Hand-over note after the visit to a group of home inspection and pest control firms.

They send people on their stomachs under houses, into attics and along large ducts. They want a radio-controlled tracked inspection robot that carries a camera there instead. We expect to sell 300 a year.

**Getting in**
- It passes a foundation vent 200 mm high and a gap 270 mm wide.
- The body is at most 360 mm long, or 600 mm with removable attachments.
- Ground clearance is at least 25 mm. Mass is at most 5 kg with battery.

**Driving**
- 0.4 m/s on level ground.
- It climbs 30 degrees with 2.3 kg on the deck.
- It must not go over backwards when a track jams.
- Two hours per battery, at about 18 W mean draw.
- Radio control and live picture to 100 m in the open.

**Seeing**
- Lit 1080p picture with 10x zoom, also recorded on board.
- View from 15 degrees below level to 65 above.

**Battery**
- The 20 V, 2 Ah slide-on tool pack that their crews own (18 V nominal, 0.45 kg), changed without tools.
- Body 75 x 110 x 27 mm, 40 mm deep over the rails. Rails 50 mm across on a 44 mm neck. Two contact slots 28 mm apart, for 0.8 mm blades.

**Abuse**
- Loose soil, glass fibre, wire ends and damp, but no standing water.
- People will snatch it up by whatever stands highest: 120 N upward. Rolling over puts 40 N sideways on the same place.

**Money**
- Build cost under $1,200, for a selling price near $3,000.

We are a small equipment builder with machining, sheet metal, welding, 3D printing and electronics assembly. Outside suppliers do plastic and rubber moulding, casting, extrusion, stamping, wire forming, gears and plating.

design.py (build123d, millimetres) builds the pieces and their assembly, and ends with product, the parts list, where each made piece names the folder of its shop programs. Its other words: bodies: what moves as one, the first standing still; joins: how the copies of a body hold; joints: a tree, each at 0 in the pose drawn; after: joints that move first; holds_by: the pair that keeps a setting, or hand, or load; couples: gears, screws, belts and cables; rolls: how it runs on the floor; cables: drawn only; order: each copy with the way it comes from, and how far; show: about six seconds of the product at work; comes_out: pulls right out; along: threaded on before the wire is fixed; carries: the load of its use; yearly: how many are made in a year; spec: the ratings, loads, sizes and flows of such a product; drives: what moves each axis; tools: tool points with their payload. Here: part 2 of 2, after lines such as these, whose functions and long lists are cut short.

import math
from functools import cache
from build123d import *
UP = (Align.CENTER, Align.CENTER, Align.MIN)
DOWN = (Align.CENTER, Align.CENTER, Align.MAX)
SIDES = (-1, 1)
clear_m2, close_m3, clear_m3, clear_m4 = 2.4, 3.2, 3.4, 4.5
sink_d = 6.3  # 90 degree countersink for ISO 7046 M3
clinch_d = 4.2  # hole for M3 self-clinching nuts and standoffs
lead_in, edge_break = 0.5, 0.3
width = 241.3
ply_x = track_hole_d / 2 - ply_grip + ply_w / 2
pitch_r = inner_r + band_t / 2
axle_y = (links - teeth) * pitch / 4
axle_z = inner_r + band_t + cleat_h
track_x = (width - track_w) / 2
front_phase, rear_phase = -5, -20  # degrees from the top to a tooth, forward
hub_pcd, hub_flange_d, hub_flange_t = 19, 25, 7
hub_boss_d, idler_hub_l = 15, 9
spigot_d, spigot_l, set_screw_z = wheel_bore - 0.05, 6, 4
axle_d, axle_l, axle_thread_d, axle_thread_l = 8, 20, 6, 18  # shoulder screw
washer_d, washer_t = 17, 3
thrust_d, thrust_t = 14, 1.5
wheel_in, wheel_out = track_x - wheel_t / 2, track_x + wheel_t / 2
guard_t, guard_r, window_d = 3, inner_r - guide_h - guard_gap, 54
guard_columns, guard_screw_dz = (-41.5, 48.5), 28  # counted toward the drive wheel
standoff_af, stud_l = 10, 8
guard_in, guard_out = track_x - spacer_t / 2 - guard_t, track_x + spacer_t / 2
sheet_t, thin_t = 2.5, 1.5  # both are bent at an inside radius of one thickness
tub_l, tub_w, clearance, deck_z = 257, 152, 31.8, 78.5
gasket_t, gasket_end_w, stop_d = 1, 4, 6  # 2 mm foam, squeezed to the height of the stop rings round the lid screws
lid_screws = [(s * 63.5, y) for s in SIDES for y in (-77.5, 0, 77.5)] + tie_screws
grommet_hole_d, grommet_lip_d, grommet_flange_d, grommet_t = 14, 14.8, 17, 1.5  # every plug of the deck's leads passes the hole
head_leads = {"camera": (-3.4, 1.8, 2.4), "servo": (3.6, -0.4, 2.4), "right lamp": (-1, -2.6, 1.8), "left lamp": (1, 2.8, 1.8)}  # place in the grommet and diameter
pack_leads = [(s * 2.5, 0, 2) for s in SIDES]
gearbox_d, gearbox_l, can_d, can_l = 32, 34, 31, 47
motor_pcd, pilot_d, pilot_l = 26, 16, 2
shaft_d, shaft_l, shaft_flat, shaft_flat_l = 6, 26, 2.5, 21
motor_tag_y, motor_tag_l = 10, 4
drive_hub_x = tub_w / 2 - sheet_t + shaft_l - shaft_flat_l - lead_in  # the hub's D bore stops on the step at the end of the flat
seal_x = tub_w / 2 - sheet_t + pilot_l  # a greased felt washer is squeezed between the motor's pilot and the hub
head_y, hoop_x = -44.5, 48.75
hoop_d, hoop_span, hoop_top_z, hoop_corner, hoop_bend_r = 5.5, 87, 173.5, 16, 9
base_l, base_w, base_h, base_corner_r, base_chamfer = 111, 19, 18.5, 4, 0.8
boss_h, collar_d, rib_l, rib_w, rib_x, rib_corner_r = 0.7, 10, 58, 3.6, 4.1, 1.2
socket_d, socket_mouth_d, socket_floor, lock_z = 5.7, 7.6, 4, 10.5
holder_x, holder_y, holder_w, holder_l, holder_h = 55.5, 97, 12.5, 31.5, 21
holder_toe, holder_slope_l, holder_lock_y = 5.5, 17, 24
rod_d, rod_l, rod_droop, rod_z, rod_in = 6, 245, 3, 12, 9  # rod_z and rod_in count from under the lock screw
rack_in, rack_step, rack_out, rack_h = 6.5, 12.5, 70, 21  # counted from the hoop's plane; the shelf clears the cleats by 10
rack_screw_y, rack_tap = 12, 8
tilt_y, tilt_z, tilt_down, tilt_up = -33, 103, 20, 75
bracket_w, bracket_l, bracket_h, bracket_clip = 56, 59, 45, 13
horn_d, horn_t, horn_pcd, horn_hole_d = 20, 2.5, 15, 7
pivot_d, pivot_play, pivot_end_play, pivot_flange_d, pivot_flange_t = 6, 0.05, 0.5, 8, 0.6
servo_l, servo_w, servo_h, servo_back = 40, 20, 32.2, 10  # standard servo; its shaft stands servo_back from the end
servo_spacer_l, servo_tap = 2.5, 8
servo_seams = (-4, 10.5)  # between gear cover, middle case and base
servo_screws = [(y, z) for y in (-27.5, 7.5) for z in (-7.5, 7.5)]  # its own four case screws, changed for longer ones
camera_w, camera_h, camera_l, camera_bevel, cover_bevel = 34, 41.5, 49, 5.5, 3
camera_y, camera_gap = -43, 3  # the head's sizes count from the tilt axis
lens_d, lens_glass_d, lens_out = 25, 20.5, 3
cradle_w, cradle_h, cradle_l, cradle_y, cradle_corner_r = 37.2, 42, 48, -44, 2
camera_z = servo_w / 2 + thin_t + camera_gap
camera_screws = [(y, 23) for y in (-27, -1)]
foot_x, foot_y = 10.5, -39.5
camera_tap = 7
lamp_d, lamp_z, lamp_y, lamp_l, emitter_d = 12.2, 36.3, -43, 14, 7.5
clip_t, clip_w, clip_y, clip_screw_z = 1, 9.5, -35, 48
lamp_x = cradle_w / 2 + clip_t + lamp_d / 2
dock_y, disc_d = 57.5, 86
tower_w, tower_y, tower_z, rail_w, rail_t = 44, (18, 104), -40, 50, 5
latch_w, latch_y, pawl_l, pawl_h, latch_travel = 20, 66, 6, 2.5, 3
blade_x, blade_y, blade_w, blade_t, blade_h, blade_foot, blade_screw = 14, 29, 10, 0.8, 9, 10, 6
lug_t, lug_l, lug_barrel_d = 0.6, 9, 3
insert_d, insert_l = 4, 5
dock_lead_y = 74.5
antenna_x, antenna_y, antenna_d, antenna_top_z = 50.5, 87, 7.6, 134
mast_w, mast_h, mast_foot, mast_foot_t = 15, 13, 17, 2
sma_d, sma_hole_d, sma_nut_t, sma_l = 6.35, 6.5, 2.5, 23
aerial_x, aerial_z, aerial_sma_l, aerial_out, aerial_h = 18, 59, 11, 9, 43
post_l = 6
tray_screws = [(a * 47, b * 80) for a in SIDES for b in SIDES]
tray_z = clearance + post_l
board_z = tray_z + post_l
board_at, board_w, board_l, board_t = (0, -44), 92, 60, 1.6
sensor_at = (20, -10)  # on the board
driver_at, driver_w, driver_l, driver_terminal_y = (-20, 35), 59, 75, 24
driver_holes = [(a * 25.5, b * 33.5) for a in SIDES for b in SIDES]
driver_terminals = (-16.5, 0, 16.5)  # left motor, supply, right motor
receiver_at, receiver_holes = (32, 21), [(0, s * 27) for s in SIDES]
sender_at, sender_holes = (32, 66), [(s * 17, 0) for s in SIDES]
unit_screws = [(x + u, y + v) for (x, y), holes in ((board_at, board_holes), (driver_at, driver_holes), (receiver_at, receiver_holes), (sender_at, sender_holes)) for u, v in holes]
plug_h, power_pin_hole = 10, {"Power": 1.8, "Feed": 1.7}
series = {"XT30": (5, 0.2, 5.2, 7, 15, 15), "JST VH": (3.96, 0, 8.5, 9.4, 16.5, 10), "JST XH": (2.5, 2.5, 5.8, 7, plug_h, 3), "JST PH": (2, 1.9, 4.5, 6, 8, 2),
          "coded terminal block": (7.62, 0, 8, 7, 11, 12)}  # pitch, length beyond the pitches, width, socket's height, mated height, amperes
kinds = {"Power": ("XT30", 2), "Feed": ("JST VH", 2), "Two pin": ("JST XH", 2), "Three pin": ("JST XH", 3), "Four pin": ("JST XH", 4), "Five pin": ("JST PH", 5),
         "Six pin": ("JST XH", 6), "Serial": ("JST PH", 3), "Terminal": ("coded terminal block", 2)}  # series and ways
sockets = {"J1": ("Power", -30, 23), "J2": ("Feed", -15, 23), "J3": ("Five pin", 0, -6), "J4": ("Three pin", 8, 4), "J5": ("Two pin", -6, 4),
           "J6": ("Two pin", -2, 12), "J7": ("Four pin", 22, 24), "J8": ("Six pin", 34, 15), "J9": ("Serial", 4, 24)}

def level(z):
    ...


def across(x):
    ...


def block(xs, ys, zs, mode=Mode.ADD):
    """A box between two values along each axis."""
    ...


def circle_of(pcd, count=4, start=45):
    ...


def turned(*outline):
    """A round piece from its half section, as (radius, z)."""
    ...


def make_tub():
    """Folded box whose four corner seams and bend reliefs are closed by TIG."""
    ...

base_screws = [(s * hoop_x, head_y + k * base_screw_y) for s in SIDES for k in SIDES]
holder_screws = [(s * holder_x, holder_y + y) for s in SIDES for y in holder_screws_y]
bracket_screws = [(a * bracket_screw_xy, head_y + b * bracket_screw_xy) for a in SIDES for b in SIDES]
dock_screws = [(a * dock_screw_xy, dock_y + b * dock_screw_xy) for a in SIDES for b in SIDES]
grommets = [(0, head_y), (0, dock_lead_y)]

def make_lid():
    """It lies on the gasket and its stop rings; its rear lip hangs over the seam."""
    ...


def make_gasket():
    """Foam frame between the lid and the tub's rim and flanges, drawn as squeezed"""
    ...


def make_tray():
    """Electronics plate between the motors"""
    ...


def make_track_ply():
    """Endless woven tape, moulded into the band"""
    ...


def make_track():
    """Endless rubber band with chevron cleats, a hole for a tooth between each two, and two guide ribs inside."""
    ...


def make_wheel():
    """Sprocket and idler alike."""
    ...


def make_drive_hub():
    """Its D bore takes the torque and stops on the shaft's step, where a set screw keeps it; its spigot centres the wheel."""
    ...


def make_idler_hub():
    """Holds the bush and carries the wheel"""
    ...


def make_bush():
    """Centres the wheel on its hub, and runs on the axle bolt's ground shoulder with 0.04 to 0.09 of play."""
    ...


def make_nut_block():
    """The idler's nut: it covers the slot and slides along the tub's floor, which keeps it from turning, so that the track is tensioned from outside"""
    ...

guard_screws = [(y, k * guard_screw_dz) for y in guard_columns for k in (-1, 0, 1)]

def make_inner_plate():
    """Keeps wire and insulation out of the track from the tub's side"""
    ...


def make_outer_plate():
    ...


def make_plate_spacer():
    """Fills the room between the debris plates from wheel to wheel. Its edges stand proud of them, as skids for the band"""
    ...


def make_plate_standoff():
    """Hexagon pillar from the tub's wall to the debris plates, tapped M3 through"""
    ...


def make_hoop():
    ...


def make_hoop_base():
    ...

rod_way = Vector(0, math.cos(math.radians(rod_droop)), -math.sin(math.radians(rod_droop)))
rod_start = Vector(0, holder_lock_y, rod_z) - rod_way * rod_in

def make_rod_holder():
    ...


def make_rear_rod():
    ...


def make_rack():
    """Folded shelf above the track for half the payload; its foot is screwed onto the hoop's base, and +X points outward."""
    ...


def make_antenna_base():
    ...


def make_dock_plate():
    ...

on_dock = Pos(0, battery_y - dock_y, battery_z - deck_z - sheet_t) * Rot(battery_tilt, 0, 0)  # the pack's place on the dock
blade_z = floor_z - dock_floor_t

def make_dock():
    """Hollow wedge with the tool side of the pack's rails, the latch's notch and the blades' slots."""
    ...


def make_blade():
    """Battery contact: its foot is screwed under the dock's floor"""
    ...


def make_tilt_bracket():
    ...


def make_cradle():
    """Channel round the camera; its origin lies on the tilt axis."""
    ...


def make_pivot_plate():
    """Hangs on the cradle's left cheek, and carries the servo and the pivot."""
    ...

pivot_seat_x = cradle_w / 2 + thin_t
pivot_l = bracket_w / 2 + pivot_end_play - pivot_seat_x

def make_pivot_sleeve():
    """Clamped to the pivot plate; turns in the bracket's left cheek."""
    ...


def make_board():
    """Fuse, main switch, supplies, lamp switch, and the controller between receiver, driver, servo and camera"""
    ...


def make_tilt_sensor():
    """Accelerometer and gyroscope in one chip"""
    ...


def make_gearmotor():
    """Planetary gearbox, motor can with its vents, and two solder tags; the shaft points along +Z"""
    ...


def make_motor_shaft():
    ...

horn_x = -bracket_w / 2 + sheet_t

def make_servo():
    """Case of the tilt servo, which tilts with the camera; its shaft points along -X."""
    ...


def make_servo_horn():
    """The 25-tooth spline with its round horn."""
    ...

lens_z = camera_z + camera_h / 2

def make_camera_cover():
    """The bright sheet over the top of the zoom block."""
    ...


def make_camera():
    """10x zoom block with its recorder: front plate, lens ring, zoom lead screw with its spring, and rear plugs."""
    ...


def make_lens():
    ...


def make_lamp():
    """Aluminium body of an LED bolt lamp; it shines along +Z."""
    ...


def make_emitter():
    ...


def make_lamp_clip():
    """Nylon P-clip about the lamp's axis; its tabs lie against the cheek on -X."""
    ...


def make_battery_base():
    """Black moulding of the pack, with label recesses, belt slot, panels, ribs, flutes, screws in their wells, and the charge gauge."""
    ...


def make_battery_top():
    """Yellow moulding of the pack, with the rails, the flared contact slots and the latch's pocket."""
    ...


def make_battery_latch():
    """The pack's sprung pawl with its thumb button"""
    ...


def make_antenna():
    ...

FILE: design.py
@cache
def make_aerial():
    """Right-angle stub for the receiver; it screws on along +Z and stands up along +X"""
    with BuildPart() as aerial:
        Cylinder(antenna_d / 2 + 1, aerial_out + antenna_d / 2 + 1, align=UP)
        with Locations(Plane((0, 0, aerial_out), z_dir=(1, 0, 0))):
            Cylinder(antenna_d / 2, aerial_h, align=UP)
        fillet(aerial.edges().sort_by(Axis.X)[-1], 3.3)
        Cylinder(sma_d / 2, 6, align=UP, mode=Mode.SUBTRACT)
    return aerial.part


@cache
def make_bulkhead(length):
    """SMA bulkhead jack, with the crimp for the coaxial lead"""
    with BuildPart() as jack:
        with BuildSketch():
            RegularPolygon(4.6, 6, rotation=30)
        extrude(amount=-2)
        Cylinder(sma_d / 2, length, align=UP)
        block((-3, 3), (-3, 3), (-9, -2))
    return jack.part


@cache
def make_bulkhead_nut():
    r = sma_d / 2
    return turned((r, 0), (6, 0), (6, sma_nut_t - 1), (5, sma_nut_t), (r, sma_nut_t))


@cache
def make_grommet(*leads):
    """Seals and grips each lead in a hole of its own. It is slit to each hole, and goes on after the plugs have passed the lid."""
    r, lip, flange, top = grommet_hole_d / 2, grommet_lip_d / 2, grommet_flange_d / 2, sheet_t + grommet_t
    blank = turned((0, -grommet_t), (flange, -grommet_t), (flange, 0), (r, 0), (r, sheet_t), (lip, sheet_t), (lip, sheet_t + lead_in), (r - lead_in, top), (0, top))
    with BuildPart() as grommet:
        add(blank)
        with BuildSketch(level(top)):
            for x, y, d in leads:
                with Locations(Pos(x, y) * Rot(0, 0, math.degrees(math.atan2(y, x)))):
                    Circle(d / 2)
                    Rectangle(flange, 0.05, align=(Align.MIN, Align.CENTER))
        extrude(amount=-top - grommet_t, mode=Mode.SUBTRACT)
    return grommet.part


@cache
def make_lug():
    """Crimped ring terminal; its barrel points along +X"""
    r = lug_barrel_d / 2
    with BuildPart() as lug:
        with BuildSketch():
            Circle(3)
            Rectangle(lug_l / 2 + 1, lug_barrel_d - 1, align=(Align.MIN, Align.CENTER))
            Circle(close_m3 / 2, mode=Mode.SUBTRACT)
        extrude(amount=lug_t)
        with BuildSketch(across(lug_l)), Locations((0, r + 0.1)):
            Circle(r)
        extrude(amount=-lug_l / 2)
    return lug.part


@cache
def make_driver():
    """Dual motor driver: board, finned sink, the header for three coded terminal plugs, and the serial header"""
    (_, w, h, _), room = connector_size("Terminal"), connector_room("Terminal")
    with BuildPart() as driver:
        with BuildSketch():
            RectangleRounded(driver_w, driver_l, 2)
            with Locations(*driver_holes):
                Circle(1.6, mode=Mode.SUBTRACT)
        extrude(amount=board_t)
        block((-26, 26), (-16, 16), (board_t, 7))
        with Locations((0, 0, 7)), GridLocations(5, 0, 11, 1):
            Box(2, 32, 9, align=UP)
        block((-24.5, 24.5), (driver_terminal_y - w / 2, driver_terminal_y + w / 2), (board_t, board_t + h))
        for x in driver_terminals:
            extrude(Pos(x, driver_terminal_y, board_t + 2) * room, amount=h, mode=Mode.SUBTRACT)
        block((8, 20), (-32, -24), (board_t, plug_h))
        with Locations((-14, -25, board_t), (-3, -25, board_t)):
            Cylinder(4, 11, align=UP)
    return driver.part


def cased(w, l, h, holes):
    """A radio unit's case, with two screw ears."""
    with BuildPart() as case:
        with BuildSketch():
            RectangleRounded(w, l, 2.5)
        extrude(amount=h)
        chamfer(case.edges().group_by(Axis.Z)[-1], 1)
        with BuildSketch():
            SlotCenterPoint((0, 0), holes[1], 8)
            with Locations(*holes):
                Circle(1.6, mode=Mode.SUBTRACT)
        extrude(amount=board_t)
    return case.part


@cache
def make_receiver():
    """Radio-control receiver with its row of servo plugs"""
    case = cased(33, 46, 14, receiver_holes)
    with BuildPart() as receiver:
        add(case)
        block((-14, 14), (-22, -13), (plug_h, 14), Mode.SUBTRACT)
        with Locations((0, -17.5, plug_h)), GridLocations(4, 0, 7, 1):
            Box(2.5, 7.6, 4, align=UP)
    return receiver.part


@cache
def make_sender():
    """Video transmitter with its cooling grooves"""
    case = cased(26, 22, 9, sender_holes)
    with BuildPart() as sender:
        add(case)
        with Locations((0, 0, 9)), GridLocations(0, 3.5, 1, 5):
            Box(14, 1.5, 5, mode=Mode.SUBTRACT)
    return sender.part


def pin_pitch(kind):
    return series[kinds[kind][0]][0]


def connector_size(kind):
    """Length, width, socket height and mated height."""
    name, ways = kinds[kind]
    return ways * pin_pitch(kind) + series[name][1], *series[name][2:5]


def connector_room(kind, grip=0.0):
    """The keyed room inside a socket, or the plug's nose, which is larger by its grip."""
    l, w, *_ = connector_size(kind)
    with BuildSketch() as room:
        Rectangle(l - 1.6 + grip, w - 1.6 + grip)
        chamfer(room.vertices().group_by(Axis.X)[0], 1)
    return room.sketch


@cache
def make_socket(kind):
    """The board's half of a connector"""
    (l, w, h, _), room = connector_size(kind), connector_room(kind)
    with BuildPart() as socket:
        Box(l, w, h, align=UP)
        extrude(level(2) * room, amount=h, mode=Mode.SUBTRACT)
    return socket.part


@cache
def make_plug(kind):
    """The lead's half of a connector"""
    (l, w, h, top), nose = connector_size(kind), connector_room(kind, 0.04)
    with BuildPart() as plug:
        extrude(level(2) * nose, amount=h - 2)
        block((-l / 2, l / 2), (-w / 2, w / 2), (h, top))
    return plug.part


# ---------------------------------------------------------------- Fasteners

def cross_recess(span, top, depth):
    with BuildPart() as recess:
        with BuildSketch(level(top)):
            Rectangle(span, span / 4)
            Rectangle(span / 4, span)
        extrude(amount=-depth)
        with Locations((0, 0, top)):
            Cone(span / 6, span / 2, depth, align=DOWN, mode=Mode.INTERSECT)
    return recess.part


def shank(d, length):
    return [(0, -length), (d * 0.38, -length), (d / 2, d * 0.12 - length)]


@cache
def make_pan_screw(d, length):
    """ISO 7045"""
    r, k = {2: (2, 1.6), 3: (2.8, 2.4), 4: (4, 3.1)}[d]
    blank, recess = turned(*shank(d, length), (d / 2, 0), (r, 0), (r, 0.45 * k), (0.85 * r, 0.78 * k), (0.58 * r, k), (0, k)), cross_recess(1.1 * r, k, 0.6 * k)
    with BuildPart() as screw:
        add(blank)
        add(recess, mode=Mode.SUBTRACT)
    return screw.part


@cache
def make_flat_screw(length):
    """ISO 7046 M3"""
    r = 2.8
    blank, recess = turned(*shank(3, length), (1.5, 1.5 - sink_d / 2), (r, r - sink_d / 2), (r, 0), (0, 0)), cross_recess(3.2, 0, 1.4)
    with BuildPart() as screw:
        add(blank)
        add(recess, mode=Mode.SUBTRACT)
    return screw.part


@cache
def make_cap_screw(d, length):
    """ISO 4762"""
    r, key = {3: (2.75, 2.5), 5: (4.25, 4)}[d]
    blank = turned(*shank(d, length), (d / 2, 0), (r, 0), (r, 0.9 * d), (r - 0.08 * d, d), (0, d))
    with BuildPart() as screw:
        add(blank)
        with BuildSketch(level(d)):
            RegularPolygon(key / 2, 6, major_radius=False)
        extrude(amount=-0.55 * d, mode=Mode.SUBTRACT)
        if d == 5:  # knurled rim
            with BuildSketch(level(0.5)), PolarLocations(r, 24):
                Rectangle(0.3, 0.3, rotation=45)
            extrude(amount=d, mode=Mode.SUBTRACT)
    return screw.part


@cache
def make_set_screw():
    """ISO 4026 M4x5"""
    blank = turned(*shank(4, 5), (2, 0), (0, 0))
    with BuildPart() as screw:
        add(blank)
        with BuildSketch():
            RegularPolygon(1, 6, major_radius=False)
        extrude(amount=-2, mode=Mode.SUBTRACT)
    return screw.part


def hexagon(af, h):
    c = af / 16
    crown = turned((0, 0), (af / 2, 0), (af * 0.58, c), (af * 0.58, h - c), (af / 2, h), (0, h))
    with BuildPart() as head:
        with BuildSketch():
            RegularPolygon(af / 2, 6, major_radius=False)
        extrude(amount=h)
        add(crown, mode=Mode.INTERSECT)
    return head.part


@cache
def make_axle_bolt():
    """Hexagon-head shoulder screw: the bush runs on its f9 shoulder, whose end clamps the washers to the wall."""
    head, r = hexagon(13, 5.3), axle_d / 2 - 0.015
    stem = turned(*shank(axle_thread_d, axle_l + axle_thread_l), (axle_thread_d / 2, -axle_l), (r, -axle_l), (r, 0), (0, 0))
    with BuildPart() as bolt:
        add([head, stem])
    return bolt.part


@cache
def make_nut(d, af, h, collar):
    """ISO 10511"""
    body = hexagon(af, h)
    with BuildPart() as nut:
        add(body)
        with Locations((0, 0, h)):
            Cone(0.47 * af, 0.4 * af, collar, align=UP)
        Hole(d / 2)
    return nut.part


@cache
def make_ring(bore, d, t):
    return turned((bore / 2, 0), (d / 2, 0), (d / 2, t), (bore / 2, t))


@cache
def make_clinch_nut():
    return turned((1.5, -0.9), (clinch_d / 2, -0.9), (clinch_d / 2, 0), (3.15, 0), (3.15, 1.5), (1.5, 1.5))


@cache
def make_stud():
    return turned((0, 0), (1.5, 0), (1.5, stud_l - 0.4), (1.15, stud_l), (0, stud_l))


@cache
def make_insert():
    return turned((1.5, -insert_l), (insert_d / 2, -insert_l), (insert_d / 2, 0), (1.5, 0))


# ---------------------------------------------------------------- Assembly

def at(point, way=(0, 0, 1), x_dir=None):
    return Location(Plane(origin=point, x_dir=x_dir, z_dir=way))


def on_axle(axle, x):
    """The place x out from the middle on an axle: Z outward, X toward a tooth."""
    s, end = axle
    a = math.radians(front_phase if end < 0 else rear_phase)
    return at((s * x, end * axle_y, axle_z), (s, 0, 0), (0, -math.sin(a), math.cos(a)))


def on_wall(axle, x):
    s, end = axle
    return at((s * x, end * axle_y, axle_z), (s, 0, 0), (0, 0, 1))


def on_side(s, x, y=0.0, dz=0.0):
    return at((s * x, -s * y, axle_z + dz), (s, 0, 0), (0, -s, 0))


def on_head(x, y, z, way=(0, 0, 1)):
    return at((x, tilt_y + y, tilt_z + z), way)


def on_board(ref):
    return Pos(board_at[0] + sockets[ref][1], board_at[1] + sockets[ref][2], board_z + board_t)


def on_driver(k):
    return Pos(driver_at[0] + driver_terminals[k], driver_at[1] + driver_terminal_y, board_z + board_t)


def refs(kind):
    return [ref for ref in sockets if sockets[ref][0] == kind]


drive_axles, idler_axles = [(-1, 1), (1, -1)], [(-1, -1), (1, 1)]  # side and end; the right side comes first
axles = drive_axles + idler_axles
columns = [(s, y) for s in SIDES for y in guard_columns]
wall_in, lid_z, flip = tub_w / 2 - sheet_t, deck_z - sheet_t, Rot(180, 0, 0)
axle_head_x = tub_w / 2 + 2 * washer_t + axle_l
head = Pos(0, tilt_y, tilt_z)
dock = Pos(0, dock_y, deck_z + sheet_t)
battery = dock * on_dock
blades = [battery * Pos(s * blade_x, blade_y, blade_z) * Rot(0, 0, 90 - 90 * s) for s in SIDES]
lug_angle = 18  # inward from straight back, toward the grommet
lugs = [battery * at((s * (blade_x - blade_screw), blade_y, blade_z - blade_t), (0, 0, -1), (-s * math.tan(math.radians(lug_angle)), 1, 0)) for s in SIDES]
holders = [Pos(s * holder_x, holder_y, deck_z) for s in SIDES]
racks = [Pos(s * hoop_x, head_y, deck_z + base_h + boss_h) * Rot(0, 0, 90 - 90 * s) for s in SIDES]
lamps = [on_head(s * lamp_x, lamp_y, lamp_z, (0, -1, 0)) for s in SIDES]
mast = Pos(antenna_x, antenna_y, deck_z)
stern = at((aerial_x, tub_l / 2, aerial_z), (0, 1, 0), (0, 0, 1))
clip_x = cradle_w / 2 + 2 * clip_t
under = (0, 0, -1)

if __name__ == "__main__":
    assembly = Compound(children=[
        Pos(0, 0, clearance) * make_tub(),  # Tub-1
        *[at((x, y, lid_z - gasket_t - sheet_t), under) * make_clinch_nut() for x, y in lid_screws],  # Clinch nut
        *[at((x, y, lid_z), under) * make_clinch_nut() for x, y in bracket_screws],  # Clinch nut
        on_head(cradle_w / 2, 0, 0, (-1, 0, 0)) * make_clinch_nut(),  # Clinch nut-13
        *[Pos(x, y, clearance) * make_ring(3, clinch_d, post_l) for x, y in tray_screws],  # Clinch post
        *[Pos(x, y, tray_z) * make_ring(3, clinch_d, post_l) for x, y in unit_screws],  # Clinch post
        *[on_side(s, wall_in, y) * make_stud() for s, y in columns],  # Stud
        *[on_wall(a, wall_in) * make_gearmotor() for a in drive_axles],  # Gearmotor
        *[on_axle(a, wall_in) * make_motor_shaft() for a in drive_axles],  # Motor shaft
        *[on_wall(a, tub_w / 2) * Pos(p) * make_cap_screw(3, 6) for a in drive_axles for p in circle_of(motor_pcd)],  # Motor screw
        *[on_wall(a, seal_x) * make_ring(shaft_d, pilot_d + 0.2, drive_hub_x - seal_x) for a in drive_axles],  # Shaft seal
        *[on_axle(a, drive_hub_x) * make_drive_hub() for a in drive_axles],  # Drive hub
        *[on_axle(a, drive_hub_x + set_screw_z) * at((shaft_flat + 5, 0, 0), (1, 0, 0)) * make_set_screw() for a in drive_axles],  # Set screw
        *[on_axle(a, wheel_in - idler_hub_l) * make_idler_hub() for a in idler_axles],  # Idler hub
        *[on_axle(a, wheel_in) * make_wheel() for a in axles],  # Wheel
        *[on_axle(a, wheel_out) * Pos(p) * make_flat_screw(12) for a in axles for p in circle_of(hub_pcd)],  # Wheel screw
        *[on_axle(a, wheel_out) * make_bush() for a in idler_axles],  # Bush
        *[on_wall(a, axle_head_x) * make_axle_bolt() for a in idler_axles],  # Axle bolt
        *[on_wall(a, axle_head_x - thrust_t) * make_ring(axle_d + 0.1, thrust_d, thrust_t) for a in idler_axles],  # Thrust washer
        *[on_wall(a, tub_w / 2 + k * washer_t) * make_ring(6.4, washer_d, washer_t) for k in (0, 1) for a in idler_axles],  # Axle washer
        *[on_wall(a, wall_in) * make_nut_block() for a in idler_axles],  # Nut block
        *[Pos(s * track_x, 0, axle_z) * make_track() for s in SIDES],  # Track
        *[Pos(s * track_x + k * ply_x, 0, axle_z) * make_track_ply() for s in SIDES for k in SIDES],  # Track ply
        *[on_side(s, tub_w / 2, y) * make_plate_standoff() for s, y in columns],  # Plate standoff
        *[on_side(s, guard_in) * make_inner_plate() for s in SIDES],  # Inner plate
        *[on_side(s, guard_in + guard_t) * make_plate_spacer() for s in SIDES],  # Plate spacer
        *[on_side(s, guard_out) * make_outer_plate() for s in SIDES],  # Outer plate
        *[on_side(s, guard_out + guard_t, y, dz) * make_flat_screw(20) for s in SIDES for y, dz in guard_screws],  # Plate screw
        *[on_side(s, guard_in, y, dz) * flip * make_nut(3, 5.5, 2.4, 1.6) for s in SIDES for y, dz in guard_screws if dz],  # Plate nut
        Pos(0, 0, tray_z) * make_tray(),  # Electronics plate-1
        *[Pos(x, y, tray_z + sheet_t) * make_pan_screw(3, 6) for x, y in tray_screws],  # Short screw
        *[Pos(x, y, board_z + board_t) * make_pan_screw(3, 6) for x, y in unit_screws],  # Short screw
        Pos(*board_at, board_z) * make_board(),  # Power board-1
        Pos(*board_at, board_z + board_t) * Pos(*sensor_at) * make_tilt_sensor(),  # Tilt sensor-1
        *[on_board(ref) * make_socket("Power") for ref in refs("Power")],  # Power socket
        *[on_board(ref) * make_plug("Power") for ref in refs("Power")],  # Power plug
        *[on_board(ref) * make_socket("Feed") for ref in refs("Feed")],  # Feed socket
        *[on_board(ref) * make_plug("Feed") for ref in refs("Feed")],  # Feed plug
        *[on_board(ref) * make_socket("Two pin") for ref in refs("Two pin")],  # Two pin socket
        *[on_board(ref) * make_plug("Two pin") for ref in refs("Two pin")],  # Two pin plug
        *[on_board(ref) * make_socket("Three pin") for ref in refs("Three pin")],  # Three pin socket
        *[on_board(ref) * make_plug("Three pin") for ref in refs("Three pin")],  # Three pin plug
        *[on_board(ref) * make_socket("Four pin") for ref in refs("Four pin")],  # Four pin socket
        *[on_board(ref) * make_plug("Four pin") for ref in refs("Four pin")],  # Four pin plug
        *[on_board(ref) * make_socket("Five pin") for ref in refs("Five pin")],  # Five pin socket
        *[on_board(ref) * make_plug("Five pin") for ref in refs("Five pin")],  # Five pin plug
        *[on_board(ref) * make_socket("Six pin") for ref in refs("Six pin")],  # Six pin socket
        *[on_board(ref) * make_plug("Six pin") for ref in refs("Six pin")],  # Six pin plug
        *[on_board(ref) * make_socket("Serial") for ref in refs("Serial")],  # Serial socket
        *[on_board(ref) * make_plug("Serial") for ref in refs("Serial")],  # Serial plug
        Pos(*driver_at, board_z) * make_driver(),  # Motor driver-1
        *[on_driver(k) * make_plug("Terminal") for k in range(3)],  # Terminal plug
        Pos(*receiver_at, board_z) * make_receiver(),  # Receiver-1
        Pos(*sender_at, board_z) * make_sender(),  # Video transmitter-1
        Pos(0, 0, lid_z - gasket_t) * make_gasket(),  # Gasket-1
        *[Pos(x, y, lid_z - gasket_t) * make_ring(3.1, stop_d, gasket_t) for x, y in lid_screws],  # Stop ring
        Pos(0, 0, lid_z) * make_lid(),  # Lid-1
        *[Pos(x, y, deck_z) * make_flat_screw(8) for x, y in lid_screws],  # Lid screw
        Pos(*grommets[0], lid_z) * make_grommet(*head_leads.values()),  # Grommet-1
        Pos(*grommets[1], lid_z) * make_grommet(*pack_leads),  # Dock grommet-1
        *[Pos(s * hoop_x, head_y, deck_z) * make_hoop_base() for s in SIDES],  # Hoop base
        *[at((x, y, lid_z), under) * make_pan_screw(4, 10) for x, y in base_screws],  # Base screw
        *[Pos(s * hoop_x, head_y, deck_z + socket_floor) * make_hoop() for s in SIDES],  # Hoop
        *[at((s * hoop_x, head_y - (hoop_span + hoop_d) / 2 - 12, deck_z + lock_z), (0, -1, 0)) * make_cap_screw(5, 12) for s in SIDES],  # Hoop screw
        *[place * make_rack() for place in racks],  # Rack
        *[place * Pos(0, k * rack_screw_y, sheet_t) * make_pan_screw(4, 10) for place in racks for k in SIDES],  # Rack screw
        *[place * make_rod_holder() for place in holders],  # Rod holder
        *[at((x, y, lid_z), under) * make_pan_screw(3, 8) for x, y in holder_screws],  # Holder screw
        *[place * at(rod_start, rod_way) * make_rear_rod() for place in holders],  # Rear rod
        *[place * Pos(0, holder_lock_y, rod_z + rod_d / 2 + 10.1) * make_cap_screw(5, 10) for place in holders],  # Rod screw
        mast * make_antenna_base(),  # Antenna base-1
        mast * Pos(0, 0, -sheet_t) * make_bulkhead(sma_l),  # Bulkhead jack-1
        mast * Pos(0, 0, mast_h) * make_bulkhead_nut(),  # Bulkhead nut-1
        mast * Pos(0, 0, mast_h + sma_nut_t) * make_antenna(),  # Antenna-1
        stern * Pos(0, 0, -sheet_t) * make_bulkhead(aerial_sma_l),  # Aerial bulkhead-1
        stern * make_bulkhead_nut(),  # Bulkhead nut-2
        stern * Pos(0, 0, sma_nut_t) * make_aerial(),  # Aerial-1
        Pos(0, dock_y, deck_z) * make_dock_plate(),  # Dock plate-1
        dock * make_dock(),  # Dock-1
        *[at((x, y, deck_z + sheet_t), under) * make_insert() for x, y in dock_screws],  # Insert
        *[place * at((-blade_screw, 0, 0), under) * make_insert() for place in blades],  # Insert
        *[at((x, y, lid_z), under) * make_pan_screw(3, 10) for x, y in dock_screws],  # Dock screw
        *[place * make_blade() for place in blades],  # Blade
        *[place * make_lug() for place in lugs],  # Ring terminal
        *[place * Pos(0, 0, lug_t) * make_pan_screw(3, 6) for place in lugs],  # Short screw
        battery * make_battery_base(),  # Battery base-1
        battery * make_battery_top(),  # Battery top-1
        battery * make_battery_latch(),  # Battery latch-1
        Pos(0, head_y, deck_z) * make_tilt_bracket(),  # Tilt bracket-1
        *[Pos(x, y, deck_z + sheet_t) * make_pan_screw(3, 8) for x, y in bracket_screws],  # Head screw
        head * make_servo_horn(),  # Servo horn-1
        *[on_head(-bracket_w / 2, s * horn_pcd / 2, 0, (-1, 0, 0)) * make_pan_screw(2, 5) for s in SIDES],  # Horn screw
        head * make_servo(),  # Servo-1
        head * make_cradle(),  # Cradle-1
        head * Location(across(cradle_w / 2)) * make_pivot_plate(),  # Pivot plate-1
        *[on_head(cradle_w / 2 + thin_t, y, z, (1, 0, 0)) * make_pan_screw(2, 8) for y, z in camera_screws],  # Camera screw
        *[on_head(-cradle_w / 2, y, z, (-1, 0, 0)) * make_pan_screw(2, 8) for y, z in camera_screws],  # Camera screw
        *[on_head(servo_h / 2, y, z, (1, 0, 0)) * make_ring(2.2, 4, servo_spacer_l) for y, z in servo_screws],  # Servo spacer
        *[on_head(pivot_seat_x, y, z, (1, 0, 0)) * make_pan_screw(2, 30) for y, z in servo_screws],  # Case screw
        *[on_head(s * foot_x, foot_y, servo_w / 2, under) * make_pan_screw(2, 10) for s in SIDES],  # Foot screw
        *[on_head(s * foot_x, foot_y, camera_z - camera_gap) * make_ring(2.2, 4, camera_gap) for s in SIDES],  # Camera foot

        on_head(pivot_seat_x, 0, 0, (1, 0, 0)) * make_pivot_sleeve(),  # Pivot sleeve-1
        on_head(pivot_seat_x + pivot_l + pivot_flange_t, 0, 0, (1, 0, 0)) * make_pan_screw(3, 12),  # Pivot screw-1
        head * make_camera(),  # Camera-1
        head * make_camera_cover(),  # Camera cover-1
        on_head(0, camera_y + 1, lens_z, (0, -1, 0)) * make_lens(),  # Lens-1
        *[place * make_lamp() for place in lamps],  # Lamp
        *[place * make_emitter() for place in lamps],  # Emitter
        *[head * Pos(s * lamp_x, clip_y, lamp_z) * Rot(0, 0, 90 - 90 * s) * make_lamp_clip() for s in SIDES],  # Lamp clip
        *[on_head(s * clip_x, clip_y, clip_screw_z, (s, 0, 0)) * make_ring(3.2, 7, 0.5) for s in SIDES],  # Clip washer
        *[on_head(s * (clip_x + 0.5), clip_y, clip_screw_z, (s, 0, 0)) * make_pan_screw(3, 10) for s in SIDES],  # Clip screw
    ])


def made(folder, material, finish):
    return {"folder": folder, "material": material, "finish": finish}


def thread(male, d, pitch, start, end):
    return {"male": male, "d": d, "pitch": pitch, "from": list(start), "to": list(end)}


def unit(name, finish, material, grams, *threads):
    return {"bought": name, "finish": finish, "material": material, "grams": grams, **({"threads": list(threads)} if threads else {})}


def flat_screw(length, finish="zinc steel"):
    return {"bought": f"ISO 7046 countersunk cross screw M3x{length}", "finish": finish, "material": "bolt steel 23MnB4", "threads": [thread(True, 3, 0.5, (0, 0, -1.7), (0, 0, -length))]}


SHEET, BAR, BLACK = "aluminium 5052-H32", "aluminium 6061-T6", "#2b2c31 anodised aluminium"
GEARMOTOR = "planetary gear motor 32 mm, 24 V 18 W, 71:1, 132 rpm free, 1.2 N m at 1.1 A, 3.6 N m for short, output on two ball bearings for 140 N at 10 mm"
SERVO = "metal-geared standard servo 5 V, 1.5 N m and 2.6 A stalled, with round horn"
CAMERA = "10x zoom block camera 1080p with recorder, 12 V 3 W"
LAMP = "LED bolt lamp 12 V 1.5 W"
PACK = "20 V 2 Ah lithium slide-on tool battery with protection, thermistor and sprung latch"

# Screws in metal threads without a nylon nut carry a locking patch; the lock screws of hoops and rods stay plain. The patches are left out
pieces = {
    "Tub": made("tub", SHEET, BLACK),
    "Lid": made("lid", SHEET, BLACK),
    "Electronics plate": made("electronics_plate", SHEET, "aluminium"),
    "Track": made("track", "rubber NR", "#26282c rubber"),  # 70 Shore A
    "Wheel": made("wheel", "HDPE", "#38383a plastic"),  # UHMW
    "Bush": made("bush", "phosphor bronze", "bronze"),  # bore and both ends take water-resistant lithium grease, at assembly and after each washing
    "Drive hub": made("drive_hub", BAR, BLACK),
    "Idler hub": made("idler_hub", BAR, BLACK),
    "Nut block": made("nut_block", BAR, "aluminium"),
    "Inner plate": made("inner_plate", "ABS", "black plastic"),
    "Outer plate": made("outer_plate", "ABS", "#303032 plastic"),
    "Plate spacer": made("plate_spacer", "acetal (POM)", "black plastic"),
    "Plate standoff": made("plate_standoff", BAR, BLACK),
    "Hoop": made("hoop", "stainless steel 304", "stainless steel"),  # cold-drawn to +C800, with a yield of 500 MPa
    "Hoop base": made("hoop_base", BAR, BLACK),
    "Rod holder": made("rod_holder", BAR, BLACK),
    "Rear rod": made("rear_rod", "steel C45", "#38393b zinc flake"),
    "Rack": made("rack", SHEET, BLACK),  # two 25 mm hook-and-loop straps for each come in the box
    "Antenna base": made("antenna_base", "PA12", "black plastic"),
    "Dock plate": made("dock_plate", SHEET, BLACK),
    "Dock": made("dock", "PA12", "black plastic"),
    "Blade": made("blade", "phosphor bronze", "tin"),
    "Tilt bracket": made("tilt_bracket", SHEET, BLACK),
    "Cradle": made("cradle", SHEET, BLACK),
    "Pivot plate": made("pivot_plate", SHEET, BLACK),
    "Pivot sleeve": made("pivot_sleeve", "brass C360", "#4a4a4c nickel"),
    "Power board": made("power_board", "FR4", "green"),
    "Gearmotor": unit(GEARMOTOR, "steel", "steel", 290, *[thread(False, 3, 0.5, (*p, 0), (*p, -6)) for p in circle_of(motor_pcd)]),
    "Motor shaft": unit(GEARMOTOR, "steel", "steel", 8),
    "Servo": unit(SERVO, "#2c2c30 plastic", "PA6-GF30", 54, *[thread(False, 2, 0.4, (servo_seams[0], y, z), (servo_seams[0] - servo_tap, y, z)) for y, z in servo_screws]),
    "Servo horn": unit(SERVO, BLACK, BAR, 4, *[thread(False, 2, 0.4, (horn_x, s * horn_pcd / 2, 0), (horn_x + horn_t, s * horn_pcd / 2, 0)) for s in SIDES]),
    "Camera": unit(CAMERA, "#232426 plastic", "PC", 82,
                   *[thread(False, d, p, (s * camera_w / 2, y, z), (s * (camera_w / 2 - camera_tap), y, z)) for s in SIDES
                     for d, p, y, z in [(2, 0.4, *c) for c in camera_screws] + [(3, 0.5, clip_y, clip_screw_z)]],
                   *[thread(False, 2, 0.4, (s * foot_x, foot_y, camera_z), (s * foot_x, foot_y, camera_z + camera_tap)) for s in SIDES]),
    "Camera cover": unit(CAMERA, "#9a9a9e paint", "steel", 8),
    "Lens": unit(CAMERA, "#1a1726 glass", "glass", 2),
    "Lamp": unit(LAMP, "aluminium", BAR, 7),
    "Emitter": unit(LAMP, "#f2d500 plastic", "PC", 0.2),
    "Lamp clip": unit("nylon P-clip 12 mm", "black plastic", "PA6", 0.8),
    "Battery base": unit(PACK, "#3a3a3c plastic", "PC-ABS", 330),
    "Battery top": unit(PACK, "#f0a800 plastic", "PC-ABS", 115),
    "Battery latch": unit(PACK, "black plastic", "PC-ABS", 5),
    "Antenna": unit("5.8 GHz stub antenna, SMA", "black plastic", "TPU", 5, thread(False, sma_d, 0.706, (0, 0, 0), (0, 0, 6))),
    "Bulkhead jack": unit("SMA bulkhead jack, long, right angle", "brass", "brass C360", 7, thread(True, sma_d, 0.706, (0, 0, 0), (0, 0, sma_l))),
    "Aerial": unit("2.4 GHz right-angle stub antenna, RP-SMA", "black plastic", "TPU", 6, thread(False, sma_d, 0.706, (0, 0, 0), (0, 0, 6))),
    "Aerial bulkhead": unit("RP-SMA bulkhead on a coaxial lead with U.FL plug", "brass", "brass C360", 4, thread(True, sma_d, 0.706, (0, 0, 0), (0, 0, aerial_sma_l))),
    "Bulkhead nut": unit("round nut 1/4-36", "blackened steel", "stainless steel 303", 1.4, thread(False, sma_d, 0.706, (0, 0, 0), (0, 0, sma_nut_t))),
    "Motor driver": unit("dual motor driver 6-34 V 2 x 7 A, serial, with settable current limits, current read-out and time-out", "#d9531e plastic", "FR4", 63),
    "Receiver": unit("2.4 GHz radio-control receiver 5 V 0.3 W with serial link, telemetry and failsafe", "black plastic", "ABS", 19),
    "Video transmitter": unit("5.8 GHz video transmitter 12 V 2 W", "aluminium", BAR, 16),
    **{f"{kind} {half}": unit(f"{name} {n}-way {half} {series[name][5]} A", {"Power": "#e8b400 plastic", "Terminal": "green plastic"}.get(kind, "white plastic"), "PA6", round(series[name][0] * n / 12, 1))
       for kind, (name, n) in kinds.items() for half in ("socket", "plug") if half == "plug" or refs(kind)},
    "Grommet": unit("slit rubber grommet for a 14 hole and four leads", "black rubber", "rubber EPDM", 1),
    "Dock grommet": unit("slit rubber grommet for a 14 hole and two leads", "black rubber", "rubber EPDM", 1),
    "Ring terminal": unit("tinned crimp ring terminal M3, 1 mm2", "tin", "copper", 0.4),
    "Track ply": unit("endless woven polyester tape 6 x 0.5 x 725, heat-set and dipped for rubber, 70 N at 1 % stretch", "black fabric", "fabric", 2),
    "Thrust washer": unit("DIN 988 shim washer 8 x 14 x 1.5", "blackened steel", "stainless steel 304", 1.2),
    "Stop ring": unit("DIN 988 shim washer 3 x 6 x 1", "blackened steel", "stainless steel 304", 0.2),
    "Gasket": unit("self-adhesive closed-cell foam gasket 2 mm, cut to shape", "black rubber", "rubber EPDM", 2),
    "Shaft seal": unit("felt washer 6 x 16 x 3, soaked in water-resistant grease", "black fabric", "fabric", 0.2),
    "Tilt sensor": unit("accelerometer and gyroscope chip 3 x 2.5", "black plastic", "PC", 0.02),
    "Axle washer": unit("DIN 6340 hardened washer 6.4 x 17 x 3", "zinc steel", "steel C45", 4.6),
    "Servo spacer": unit("nickel-plated spacer 2.2 x 4 x 2.5", "nickel", "brass C360", 0.2),
    "Camera foot": unit("black anodised spacer 2.2 x 4 x 3", BLACK, BAR, 0.1),
    "Axle bolt": {"bought": "hexagon-head shoulder screw 8 f9 x 20, M6x18", "finish": "zinc steel", "material": "bolt steel 23MnB4",
                  "threads": [thread(True, axle_thread_d, 1, (0, 0, -axle_l), (0, 0, -axle_l - axle_thread_l))]},
    "Case screw": {"bought": "long pan-head servo case screw M2x30", "finish": "zinc steel", "material": "bolt steel 23MnB4", "threads": [thread(True, 2, 0.4, (0, 0, -20), (0, 0, -30))]},
    "Hoop screw": {"bought": "ISO4762 M5x12", "finish": "zinc steel"},
    "Rod screw": {"bought": "ISO4762 M5x10", "finish": "zinc steel"},
    "Wheel screw": flat_screw(12),
    "Plate screw": flat_screw(20),
    "Lid screw": flat_screw(8, "blackened steel"),
    **{name: {"bought": size} for name, size in {
        "Clinch nut": "CLINCH M3", "Clinch post": f"STANDOFF M3x{post_l}", "Stud": f"STUD M3x{stud_l}", "Insert": f"INSERT M3x{insert_l}", "Motor screw": "ISO4762 M3x6",
        "Set screw": "ISO4026 M4x5", "Plate nut": "ISO10511 M3",
        "Short screw": "ISO7045 M3x6", "Base screw": "ISO7045 M4x10", "Dock screw": "ISO7045 M3x10",
        "Clip screw": "ISO7045 M3x10", "Foot screw": "ISO7045 M2x10", "Head screw": "ISO7045 M3x8", "Horn screw": "ISO7045 M2x5", "Camera screw": "ISO7045 M2x8", "Pivot screw": "ISO7045 M3x12",
        "Holder screw": "ISO7045 M3x8", "Rack screw": "ISO7045 M4x10", "Clip washer": "ISO7089 M3"}.items()},
}


def some(name, *numbers):
    return [f"{name}-{n}" for n in numbers]


def run(name, first, last):
    return some(name, *range(first, last + 1))


def put(copies, *moves, **more):
    """A step of the assembly; the moves lead from the place outward."""
    copies = [copies] if isinstance(copies, str) else copies
    if len(moves) == 1:
        return {"put": copies, "from": list(Vector(moves[0]).normalized()), "travel": Vector(moves[0]).length, **more}
    return {"put": copies, **({"path": [list(m) for m in moves]} if moves else {}), **more}


def side_steps(k):
    """Drive, idler and debris plates of the right (1) or left (2) side."""
    s = SIDES[k - 1]
    out, inward, lift = (s * 60, 0, 0), (-s * 32, 0, 0), (0, 0, 70)
    set_screw_way = tuple(Plane(on_axle(drive_axles[k - 1], 0)).x_dir * 60)
    return [
        put(run("Stud", 2 * k - 1, 2 * k), inward, lift),
        put([f"Gearmotor-{k}", f"Motor shaft-{k}"], (-s * 43, 0, 0), lift),
        put(run("Motor screw", 4 * k - 3, 4 * k), out),
        put(f"Shaft seal-{k}", out),
        put(run("Plate standoff", 2 * k - 1, 2 * k), out),
        put(f"Inner plate-{k}", out),
        {"group": f"sprocket {k}", "steps": [put(f"Drive hub-{k}"), put(f"Wheel-{k}", out), put(run("Wheel screw", 4 * k - 3, 4 * k), out)]},
        put(f"@sprocket {k}", out),
        put(f"Set screw-{k}", set_screw_way),
        {"group": f"idler {k}", "steps": [
            put(f"Idler hub-{k}"), put(f"Wheel-{k + 2}", out), put(f"Bush-{k}", out), put(run("Wheel screw", 4 * k + 5, 4 * k + 8), out),
            put(f"Thrust washer-{k}", out), put(f"Axle bolt-{k}", out), put(f"Axle washer-{k + 2}", inward), put(f"Axle washer-{k}", inward)]},
        put(f"Nut block-{k}", inward, lift),
        put(f"@idler {k}", out),
        put(f"Plate spacer-{k}", out),
        put(f"Outer plate-{k}", out),
        put(run("Plate screw", 6 * k - 5, 6 * k), out),
        put(some("Plate nut", 4 * k - 3, 4 * k - 1), (-s * 8, 0, 0), (0, 0, -60)),
        put(some("Plate nut", 4 * k - 2, 4 * k), (-s * 8, 0, 0), lift),
    ]


connectors = {ref: f"{kind} {{}}-{refs(kind).index(ref) + 1}" for ref, (kind, _, _) in sockets.items()}
above, below, right, left = (0, 0, 70), (0, 0, -70), (-70, 0, 0), (70, 0, 0)
pack_back, pack_up = Plane(battery).y_dir, Plane(battery).z_dir
from_under_dock = tuple(pack_up * -40)
order = [
    put("Tub-1"),
    put(some("Clinch nut", 1, 2, 3, 7), (0, 0, -4), (20, 0, 0), above),
    put(some("Clinch nut", 4, 5, 6, 8), (0, 0, -4), (-20, 0, 0), above),
    put(run("Clinch post", 1, 4), below),
    *side_steps(1), *side_steps(2),
    {"group": "board", "steps": [put("Power board-1"), put([c.format("socket") for c in connectors.values()], above), put("Tilt sensor-1", above)]},
    {"group": "electronics", "steps": [
        put("Electronics plate-1"), put(run("Clinch post", 5, 16), below), put("@board", above),
        put(["Motor driver-1", "Receiver-1", "Video transmitter-1"], above), put(run("Short screw", 5, 16), above)]},
    put("@electronics", above),
    put(run("Short screw", 1, 4), above),
    put("Aerial bulkhead-1", (0, -20, 0), above), put("Bulkhead nut-2", (0, 40, 0)), put("Aerial-1", (0, 40, 0)),
    put(run("Terminal plug", 1, 3), above),
    put([c.format("plug") for c in connectors.values()], above),  # those of the lid's leads go in while the lid is held above the tub
    {"group": "dock", "steps": [
        put("Dock-1"), put(run("Insert", 1, 4), below), put(some("Insert", 5, 6), from_under_dock),
        put(some("Blade", 1, 2), from_under_dock), put(some("Ring terminal", 1, 2), from_under_dock), put(some("Short screw", 17, 18), from_under_dock)]},
    {"group": "servo", "steps": [
        put("Pivot plate-1"), put("Clinch nut-13", right), put(run("Servo spacer", 1, 4), right), put(["Servo-1", "Servo horn-1"], right), put(run("Case screw", 1, 4), left)]},
    *[{"group": f"lamp {k}", "steps": [put(f"Lamp clip-{k}"), put([f"Lamp-{k}", f"Emitter-{k}"], (0, -40, 0))]} for k in (1, 2)],
    {"group": "head", "steps": [
        put("Cradle-1"), put(some("Camera foot", 1, 2), above), put(["Camera-1", "Camera cover-1", "Lens-1"], above),
        put(some("Foot screw", 1, 2), below), put(some("Camera screw", 3, 4), right), put("@servo", left), put(some("Camera screw", 1, 2), left),
        put("@lamp 1", right), put("Clip washer-1", right), put("Clip screw-1", right), put("@lamp 2", left), put("Clip washer-2", left), put("Clip screw-2", left)]},
    {"group": "deck", "steps": [
        put("Lid-1"), put(run("Clinch nut", 9, 12), below),
        put("Tilt bracket-1", above), put(run("Head screw", 1, 4), above),
        put("@head", above), put(some("Horn screw", 1, 2), right), put("Pivot sleeve-1", left), put("Pivot screw-1", left), put("Grommet-1", below),
        put(some("Hoop base", 1, 2), above), put(run("Base screw", 1, 4), below),
        put(some("Rod holder", 1, 2), above), put(run("Holder screw", 1, 4), below),
        put("Dock plate-1", above), put("@dock", above), put(run("Dock screw", 1, 4), below), put("Dock grommet-1", below),
        put("Antenna base-1", above), put("Bulkhead jack-1", below), put("Bulkhead nut-1", above), put("Antenna-1", above)]},
    put("Gasket-1", above), put(run("Stop ring", 1, 8), above),
    put("@deck", above),
    put(run("Lid screw", 1, 8), above),
    *[{"group": f"track {k}", "steps": [put(run("Track ply", 2 * k - 1, 2 * k)), put(f"Track-{k}", above)]} for k in (1, 2)],  # moulded over its tapes
    # Each endless track is rolled onto its wheels by hand with the idler slack; the idler is drawn out with 55 N, and its bolt tightened through the outer plate's window
    *[put(f"@track {k}", in_place="wound") for k in (1, 2)],
    put(some("Rack", 1, 2), above),
    put(run("Rack screw", 1, 4), above),
    put(some("Hoop", 1, 2), (0, 0, 110)),
    put(some("Hoop screw", 1, 2), (0, -70, 0)),
    put(some("Rear rod", 1, 2), tuple(rod_way * 70)),
    put(some("Rod screw", 1, 2), above),
    {"group": "pack", "steps": [put(["Battery base-1", "Battery top-1", "Battery latch-1"])]},
    put("@pack", tuple(pack_back * 130), aside={"Battery latch-1": list(pack_up * latch_travel)}),  # the pawl's ramp lifts it over the dock's floor
]


def lead(d, finish, *corners, head_from=None):
    """A cable along straight runs between corners, bent at a little over three diameters; from the corner head_from on it tilts with the camera."""
    points, through = [Vector(c) for c in corners], []
    ways_ = [(b - a).normalized() for a, b in zip(points, points[1:])]
    for k, p in enumerate(points):
        body = "head" if head_from is not None and k >= head_from else "chassis"
        a, b = ways_[max(k - 1, 0)], ways_[min(k, len(ways_) - 1)]
        reach = 3.2 * d * math.tan(math.radians(a.get_angle(b)) / 2)
        for spot, way in ((p - a * reach, a), (p + b * reach, b)):
            if not through or (spot - Vector(through[-1][1])).length > 1:
                through.append([body, [round(v, 2) for v in spot], [round(v, 3) for v in way]])
    return {"d": d, "finish": finish, "through": through}


def with_slack(fixed, tilting):
    """One cable of two runs, with a free loop between them."""
    return {**fixed, "through": fixed["through"] + tilting["through"]}


def plug_at(ref, pole=0):
    kind = sockets[ref][0]
    return tuple((on_board(ref) * Pos(pole * pin_pitch(kind) / 2, 0, connector_size(kind)[3])).position)


def raised(point, z):
    return (*point[:2], z)


def terminal(k, pole):
    return tuple((on_driver(k) * Pos(pole * pin_pitch("Terminal") / 2, 0, connector_size("Terminal")[3])).position)


def through_lid(name, *heights):
    x, y, _ = head_leads[name]
    return [(x, head_y + y, z) for z in heights]


def motor_tag(k, s):
    return tuple((on_wall(drive_axles[k], wall_in) * Pos(0, s * motor_tag_y, -gearbox_l - can_l - motor_tag_l)).position)


def of_head(x, y, z):
    return x, tilt_y + y, tilt_z + z


RED, DARK = "red plastic", "black rubber"
poles = ((-1, RED), (1, DARK))
radio_y, radio_z = receiver_at[1] - 17.5, board_z + 14
driver_header = (driver_at[0] + 14, driver_at[1] - 28, board_z + plug_h)
lamp_end = lamp_y + lamp_l + 7
(_, camera_lead_y, camera_lead_d), loop_x, plug_z = head_leads["camera"], -22.3, 23
lamp_leads = [(-1, "right lamp", "J5", [(-44, -50, 63), (-44, -68, 66), (-24, -68, 66)]), (1, "left lamp", "J6", [(-2, -3, 62), (14, -3, 62), (14, -22, 66)])]  # side, lead, socket, loop

# Supply rails
#   Pack, 18 V nominal: dock blades > J1 > 7.5 A fuse > main switch > J2 > motor driver (2 x 7 A, each channel limited to 2.2 A). All loads at their peak draw 5.8 A.
#   12 V, 2 A converter on the board: camera (J3), both lamps (J5, J6, switched on the board), video transmitter (J8); 0.7 A in all.
#   5 V, 3 A converter on the board: the tilt servo alone (J4), which stalls at 2.6 A.
#   5 V, 0.5 A converter on the board: the receiver alone (J7), 0.06 A.
#   5 V, 1 % regulator for ceramic capacitors, ahead of the main switch: the board's controller, and the reference by which it measures the pack.
# Signals
#   Receiver <> J7 <> controller: all sticks and switches; pack voltage and motor currents go back to the handset.
#   Controller <> J9 <> driver: speeds out, currents back. A motor that stays over 1.5 A for 3 s is stopped until the stick is centred. Both stop when the radio or this link fails.
#   Controller > J4 > servo: pulses, trimmed to the horn's zero and held between -20 and +75 degrees. The servo's potentiometer is inside it.
#   The controller averages the pack's voltage over 5 s. From 16.5 V it warns on the handset and blinks the lamps; at 15.5 V it opens the main switch until the pack is pulled.
#   Camera > J3 > J8 > transmitter > coaxial lead > antenna. Receiver > coaxial lead > aerial on the rear wall.
#   Tilt sensor > controller, on the board: the angle at which it cuts both motors is still to be set.
#   There are no brakes, encoders or stop button: pulling the pack cuts everything.
# Pack and motor leads are single wires; the others hold all their cores. Each lead from the lid lies in a loop, so that the lid rises 70 to be unplugged.
cables = [
    *[lead(d, colour, tuple((lugs[k] * Pos(lug_l, 0, lug_barrel_d / 2)).position), (x, dock_lead_y, 86.5), (x, dock_lead_y, z), (-18, 85 - 3 * k, z), (4 * k - 45, 85 - 3 * k, z),
           (4 * k - 45, 0, z), raised(plug_at("J1", s), 67.2), plug_at("J1", s)) for k, (s, colour) in enumerate(poles) for (x, _, d), z in [(pack_leads[k], 68.2 - 2.4 * k)]],
    *[lead(2, colour, plug_at("J2", s), raised(plug_at("J2", s), 71), raised(terminal(1, s), 64), terminal(1, s)) for s, colour in poles],
    *[lead(1.6, colour, terminal(2, s), raised(terminal(2, s), 62), (24 + 4 * k, 84 - 4 * k, 62), (24 + 4 * k, *motor_tag(0, s)[1:]), motor_tag(0, s)) for k, (s, colour) in enumerate(poles)],
    *[lead(1.6, colour, terminal(0, s), raised(terminal(0, s), 63), (-52 + 3 * k, 20, 63), (-52 + 3 * k, -70, 63), (-26 + 3 * k, -84, 58 + 3 * k), (-26 + 3 * k, *motor_tag(1, -s)[1:]), motor_tag(1, -s))
      for k, (s, colour) in enumerate(poles)],
    lead(1.8, "orange plastic", plug_at("J9"), raised(plug_at("J9"), 59.6), raised(driver_header, 59.6), driver_header),
    lead(2.5, "grey plastic", plug_at("J7"), raised(plug_at("J7"), 66.5), (receiver_at[0] - 4, radio_y, 66.5), (receiver_at[0] - 4, radio_y, radio_z)),
    lead(2, DARK, plug_at("J8"), raised(plug_at("J8"), 64), (sender_at[0] + 10, sender_at[1] - 4, 64), (sender_at[0] + 10, sender_at[1] - 4, board_z + 9)),
    lead(1.8, "brown plastic", (sender_at[0], sender_at[1] + 11, board_z + 5), (sender_at[0], 118, board_z + 5), (52, 118, 52), (52, 101, 62), (36, 101, lid_z - 6), (36, antenna_y, lid_z - 6),
         (antenna_x - 3, antenna_y, lid_z - 6)),
    lead(1.2, "grey plastic", (aerial_x, receiver_at[1] + 18, radio_z), (aerial_x, receiver_at[1] + 18, 66.5), (aerial_x, 90, 66.5), (aerial_x, 106, aerial_z),
         (aerial_x, tub_l / 2 - sheet_t - 9, aerial_z)),
    # The camera's lead passes under the servo just ahead of the axis, where full down tilt leaves it room, and rises in a loop beside the cradle
    with_slack(lead(camera_lead_d, DARK, plug_at("J3"), raised(plug_at("J3"), 62), (30, -78, 62), (54, -78, 64), (54, head_y - 8, 64), (10, head_y - 8, 66), *through_lid("camera", 66, 86.5),
                    (loop_x, head_y + camera_lead_y, 86.5), (loop_x, head_y - 6, 86.5)),
               lead(camera_lead_d, DARK, *[of_head(x, y, plug_z) for x, y in ((loop_x, -12), (loop_x, 18), (-2, 18), (-2, camera_y + camera_l + 3))], head_from=0)),
    lead(head_leads["servo"][2], "orange plastic", plug_at("J4"), raised(plug_at("J4"), 63.2), (52, -40, 63.2), (52, -22, 69), (34, -22, 69), (16, -34, 66.5), *through_lid("servo", 66.5, 87),
         (11, tilt_y + 19, 87), of_head(11, 19, 0), of_head(11, servo_back, 0), head_from=9),
    *[lead(d, RED, plug_at(ref), raised(plug_at(ref), 62), *loop, *through_lid(name, 66, 86), (x, tilt_y + 25, 86), of_head(x, 25, 29), of_head(s * lamp_x, 14, lamp_z),
           of_head(s * lamp_x, lamp_end, lamp_z), head_from=8) for s, name, ref, loop in lamp_leads for x, _, d in [head_leads[name]]],
]


def wheel_body(k):
    return [f"Wheel-{k}", *run("Wheel screw", 4 * k - 3, 4 * k)]


def axle_joint(name, axle):
    return {"name": name, "type": "hinge", "on": "chassis", "moves": name + " wheel", "at": [axle[0] * track_x, axle[1] * axle_y, axle_z], "axis": [1, 0, 0]}


HANDS = ((1, "right"), (2, "left"))
wheel_speed = math.degrees(430 / pitch_r)  # 0.43 m/s at the track
latch_at = list((battery * Pos(0, latch_y + pawl_l / 2, tower_z)).position)

product = {
    "name": "Tracked crawlspace inspection robot",
    "yearly": 300,
    "pieces": pieces,
    "bodies": {
        "chassis": ["Tub-1"],
        **{f"{hand} drive wheel": [*wheel_body(k), f"Drive hub-{k}", f"Set screw-{k}", f"Motor shaft-{k}"] for k, hand in HANDS},
        **{f"{hand} idler wheel": [*wheel_body(k + 2), f"Idler hub-{k}", f"Bush-{k}"] for k, hand in HANDS},
        "head": ["Cradle-1", "Pivot plate-1", "Clinch nut-13", "Servo-1", "Camera-1", "Camera cover-1", "Lens-1", "Pivot sleeve-1", "Pivot screw-1", *run("Camera screw", 1, 4),
                 *run("Servo spacer", 1, 4), *run("Case screw", 1, 4),
                 *[f"{n}-{k}" for n in ("Camera foot", "Foot screw", "Lamp", "Emitter", "Lamp clip", "Clip washer", "Clip screw") for k in (1, 2)]],
        "battery": ["Battery base-1", "Battery top-1"],
        "latch": ["Battery latch-1"],
    },
    "joins": [
        *[[c, "Tub-1", "press"] for c in run("Clinch nut", 1, 8) + run("Clinch post", 1, 4) + run("Stud", 1, 4)],
        *[[c, "Lid-1", "press"] for c in run("Clinch nut", 9, 12)],
        ["Clinch nut-13", "Pivot plate-1", "press"],
        *[[c, "Electronics plate-1", "press"] for c in run("Clinch post", 5, 16)],
        *[[c, "Dock-1", "press"] for c in run("Insert", 1, 6)],  # knurled, and melted in
        *[[f"Bush-{k}", f"Idler hub-{k}", "press"] for k in (1, 2)],
        *[[f"Shaft seal-{k}", "Tub-1", "press"] for k in (1, 2)],
        *[[c, "Gasket-1", "press"] for c in run("Stop ring", 1, 8)],  # they fill the foam's holes, and the lid screws keep them in place
        *[[f"Track-{k}", ply, "overmould"] for k in (1, 2) for ply in run("Track ply", 2 * k - 1, 2 * k)],
        *[[f"Lamp clip-{k}", f"Lamp-{k}", "clamp"] for k in (1, 2)],
        *[[c, "Lid-1", "snap"] for c in ("Grommet-1", "Dock grommet-1")],
        *[[c.format("socket"), "Power board-1", "solder"] for c in connectors.values()],
        ["Tilt sensor-1", "Power board-1", "solder"],
        *[[c.format("plug"), c.format("socket"), "press"] for c in connectors.values()],  # held by their contacts' grip, and pulled by hand
        *[[c, "Motor driver-1", "press"] for c in run("Terminal plug", 1, 3)],
    ],
    "joints": [
        *[axle_joint(f"{hand} drive", drive_axles[k - 1]) for k, hand in HANDS],
        *[axle_joint(f"{hand} idler", idler_axles[k - 1]) for k, hand in HANDS],
        {"name": "camera tilt", "type": "hinge", "on": "chassis", "moves": "head", "at": [0, tilt_y, tilt_z], "axis": [-1, 0, 0], "range": [-tilt_down, tilt_up]},
        {"name": "battery slide", "type": "slide", "on": "chassis", "moves": "battery", "at": latch_at, "axis": list(pack_back), "range": [0, 65], "comes_out": True,
         "after": {"battery latch": latch_travel}, "holds_by": ["Battery latch-1", "Dock-1"]},
        {"name": "battery latch", "type": "slide", "on": "battery", "moves": "latch", "at": latch_at, "axis": list(pack_up), "range": [0, latch_travel], "holds_by": ["Battery latch-1", "Battery top-1"]},  # a spring inside the pack holds it out
    ],
    "couples": [{"follows": f"{hand} idler", "drive": f"{hand} drive", "between": [f"Wheel-{k + 2}", f"Wheel-{k}"], "belt": f"Track-{k}"} for k, hand in HANDS],
    # On 18 V a gearmotor runs free at 99 rpm and would stall at 3.7 N m; the driver's limit of 2.2 A holds it to 2.5. The 0.35 N m of level ground leave 90 rpm, or 0.45 m/s.
    # 6.5 kg on a 30 degree slope ask 1.07 N m, and 1.20 while gathering speed; on concrete the track slips at 1.22. The rear rods are drawn out for a sudden rise of over 22 degrees.
    # Band and tapes stretch 1 % under 140 N, and the rubber between rim and tapes gives 1 mm under 25 N, so the rims' 1.2 mm make 27 N a run; each mm of the idler's 5 adds 7 N.
    # Going forward, the return run stays taut to 2.6 N m on the right and 1.7 on the left, which is driven from the front; a tooth can climb at 5.7 and 3.8. In reverse the sides change places.
    # With both rear rods loaded, the lid screws beside their holders carry 180 N each, and the seam under the lid's lip opens less than 0.1 mm.
    "drives": [
        *[{"joint": f"{hand} drive", "by": [f"Gearmotor-{k}", f"Motor shaft-{k}"], "rated": 1.2, "peak": 2.5, "speed": round(wheel_speed)} for k, hand in HANDS],
        {"joint": "camera tilt", "by": ["Servo horn-1", "Servo-1"], "rated": 0.5, "peak": 1.5, "speed": 300},
    ],
    "rolls": {"along": [0, -1, 0], "wheels": [["right drive", "Wheel-1"], ["left idler", "Wheel-4"]], "driven_by": "right drive"},
    "tools": [*[{"on": f"Rack-{k}", "at": list((racks[k - 1] * Pos((rack_step + rack_out) / 2, 0, rack_h)).position), "payload_kg": 1.15} for k, _ in HANDS], {"on": "Camera-1", "at": list(of_head(0, camera_y - lens_out, lens_z)), "payload_kg": 0}],
    "carries": [{"on": ["Rack-1", "Rack-2"], "newtons": 23}],
    "cables": cables,
    "order": order,
    "show": [
        {"move": {"right drive": 540, "left drive": 540}, "seconds": 1.5},
        {"light": True, "seconds": 0.5},
        {"move": {"camera tilt": tilt_up}, "seconds": 1.2},
        {"move": {"camera tilt": -tilt_down}, "seconds": 1.3},
        {"move": {"right drive": 0, "left drive": 0, "camera tilt": 0}, "seconds": 1.5},
    ],
    "spec": {"size": [None, width, None], "grams": 4200, "volts": 18, "watts": 18, "run_hours": 2, "loads": [
        *[{"joint": f"{hand} drive", "newton_metres": 2.5} for _, hand in HANDS],
        {"joint": "camera tilt", "newton_metres": 1.5},
        {"on": "Hoop-1", "newtons": 120, "way": [0, 0, 1], "at": [-hoop_x, head_y, hoop_top_z]},  # snatched up by one hoop
        {"on": "Hoop-2", "newtons": 40, "way": [-1, 0, 0], "at": [hoop_x, head_y, hoop_top_z]},  # rolling over
        *[{"on": f"Rear rod-{k}", "newtons": 20, "way": [0, 0, 1], "at": list((holders[k - 1] * Pos(rod_start + rod_way * rod_l)).position)} for k, _ in HANDS],  # rearing at both motors' stall
    ]},
}
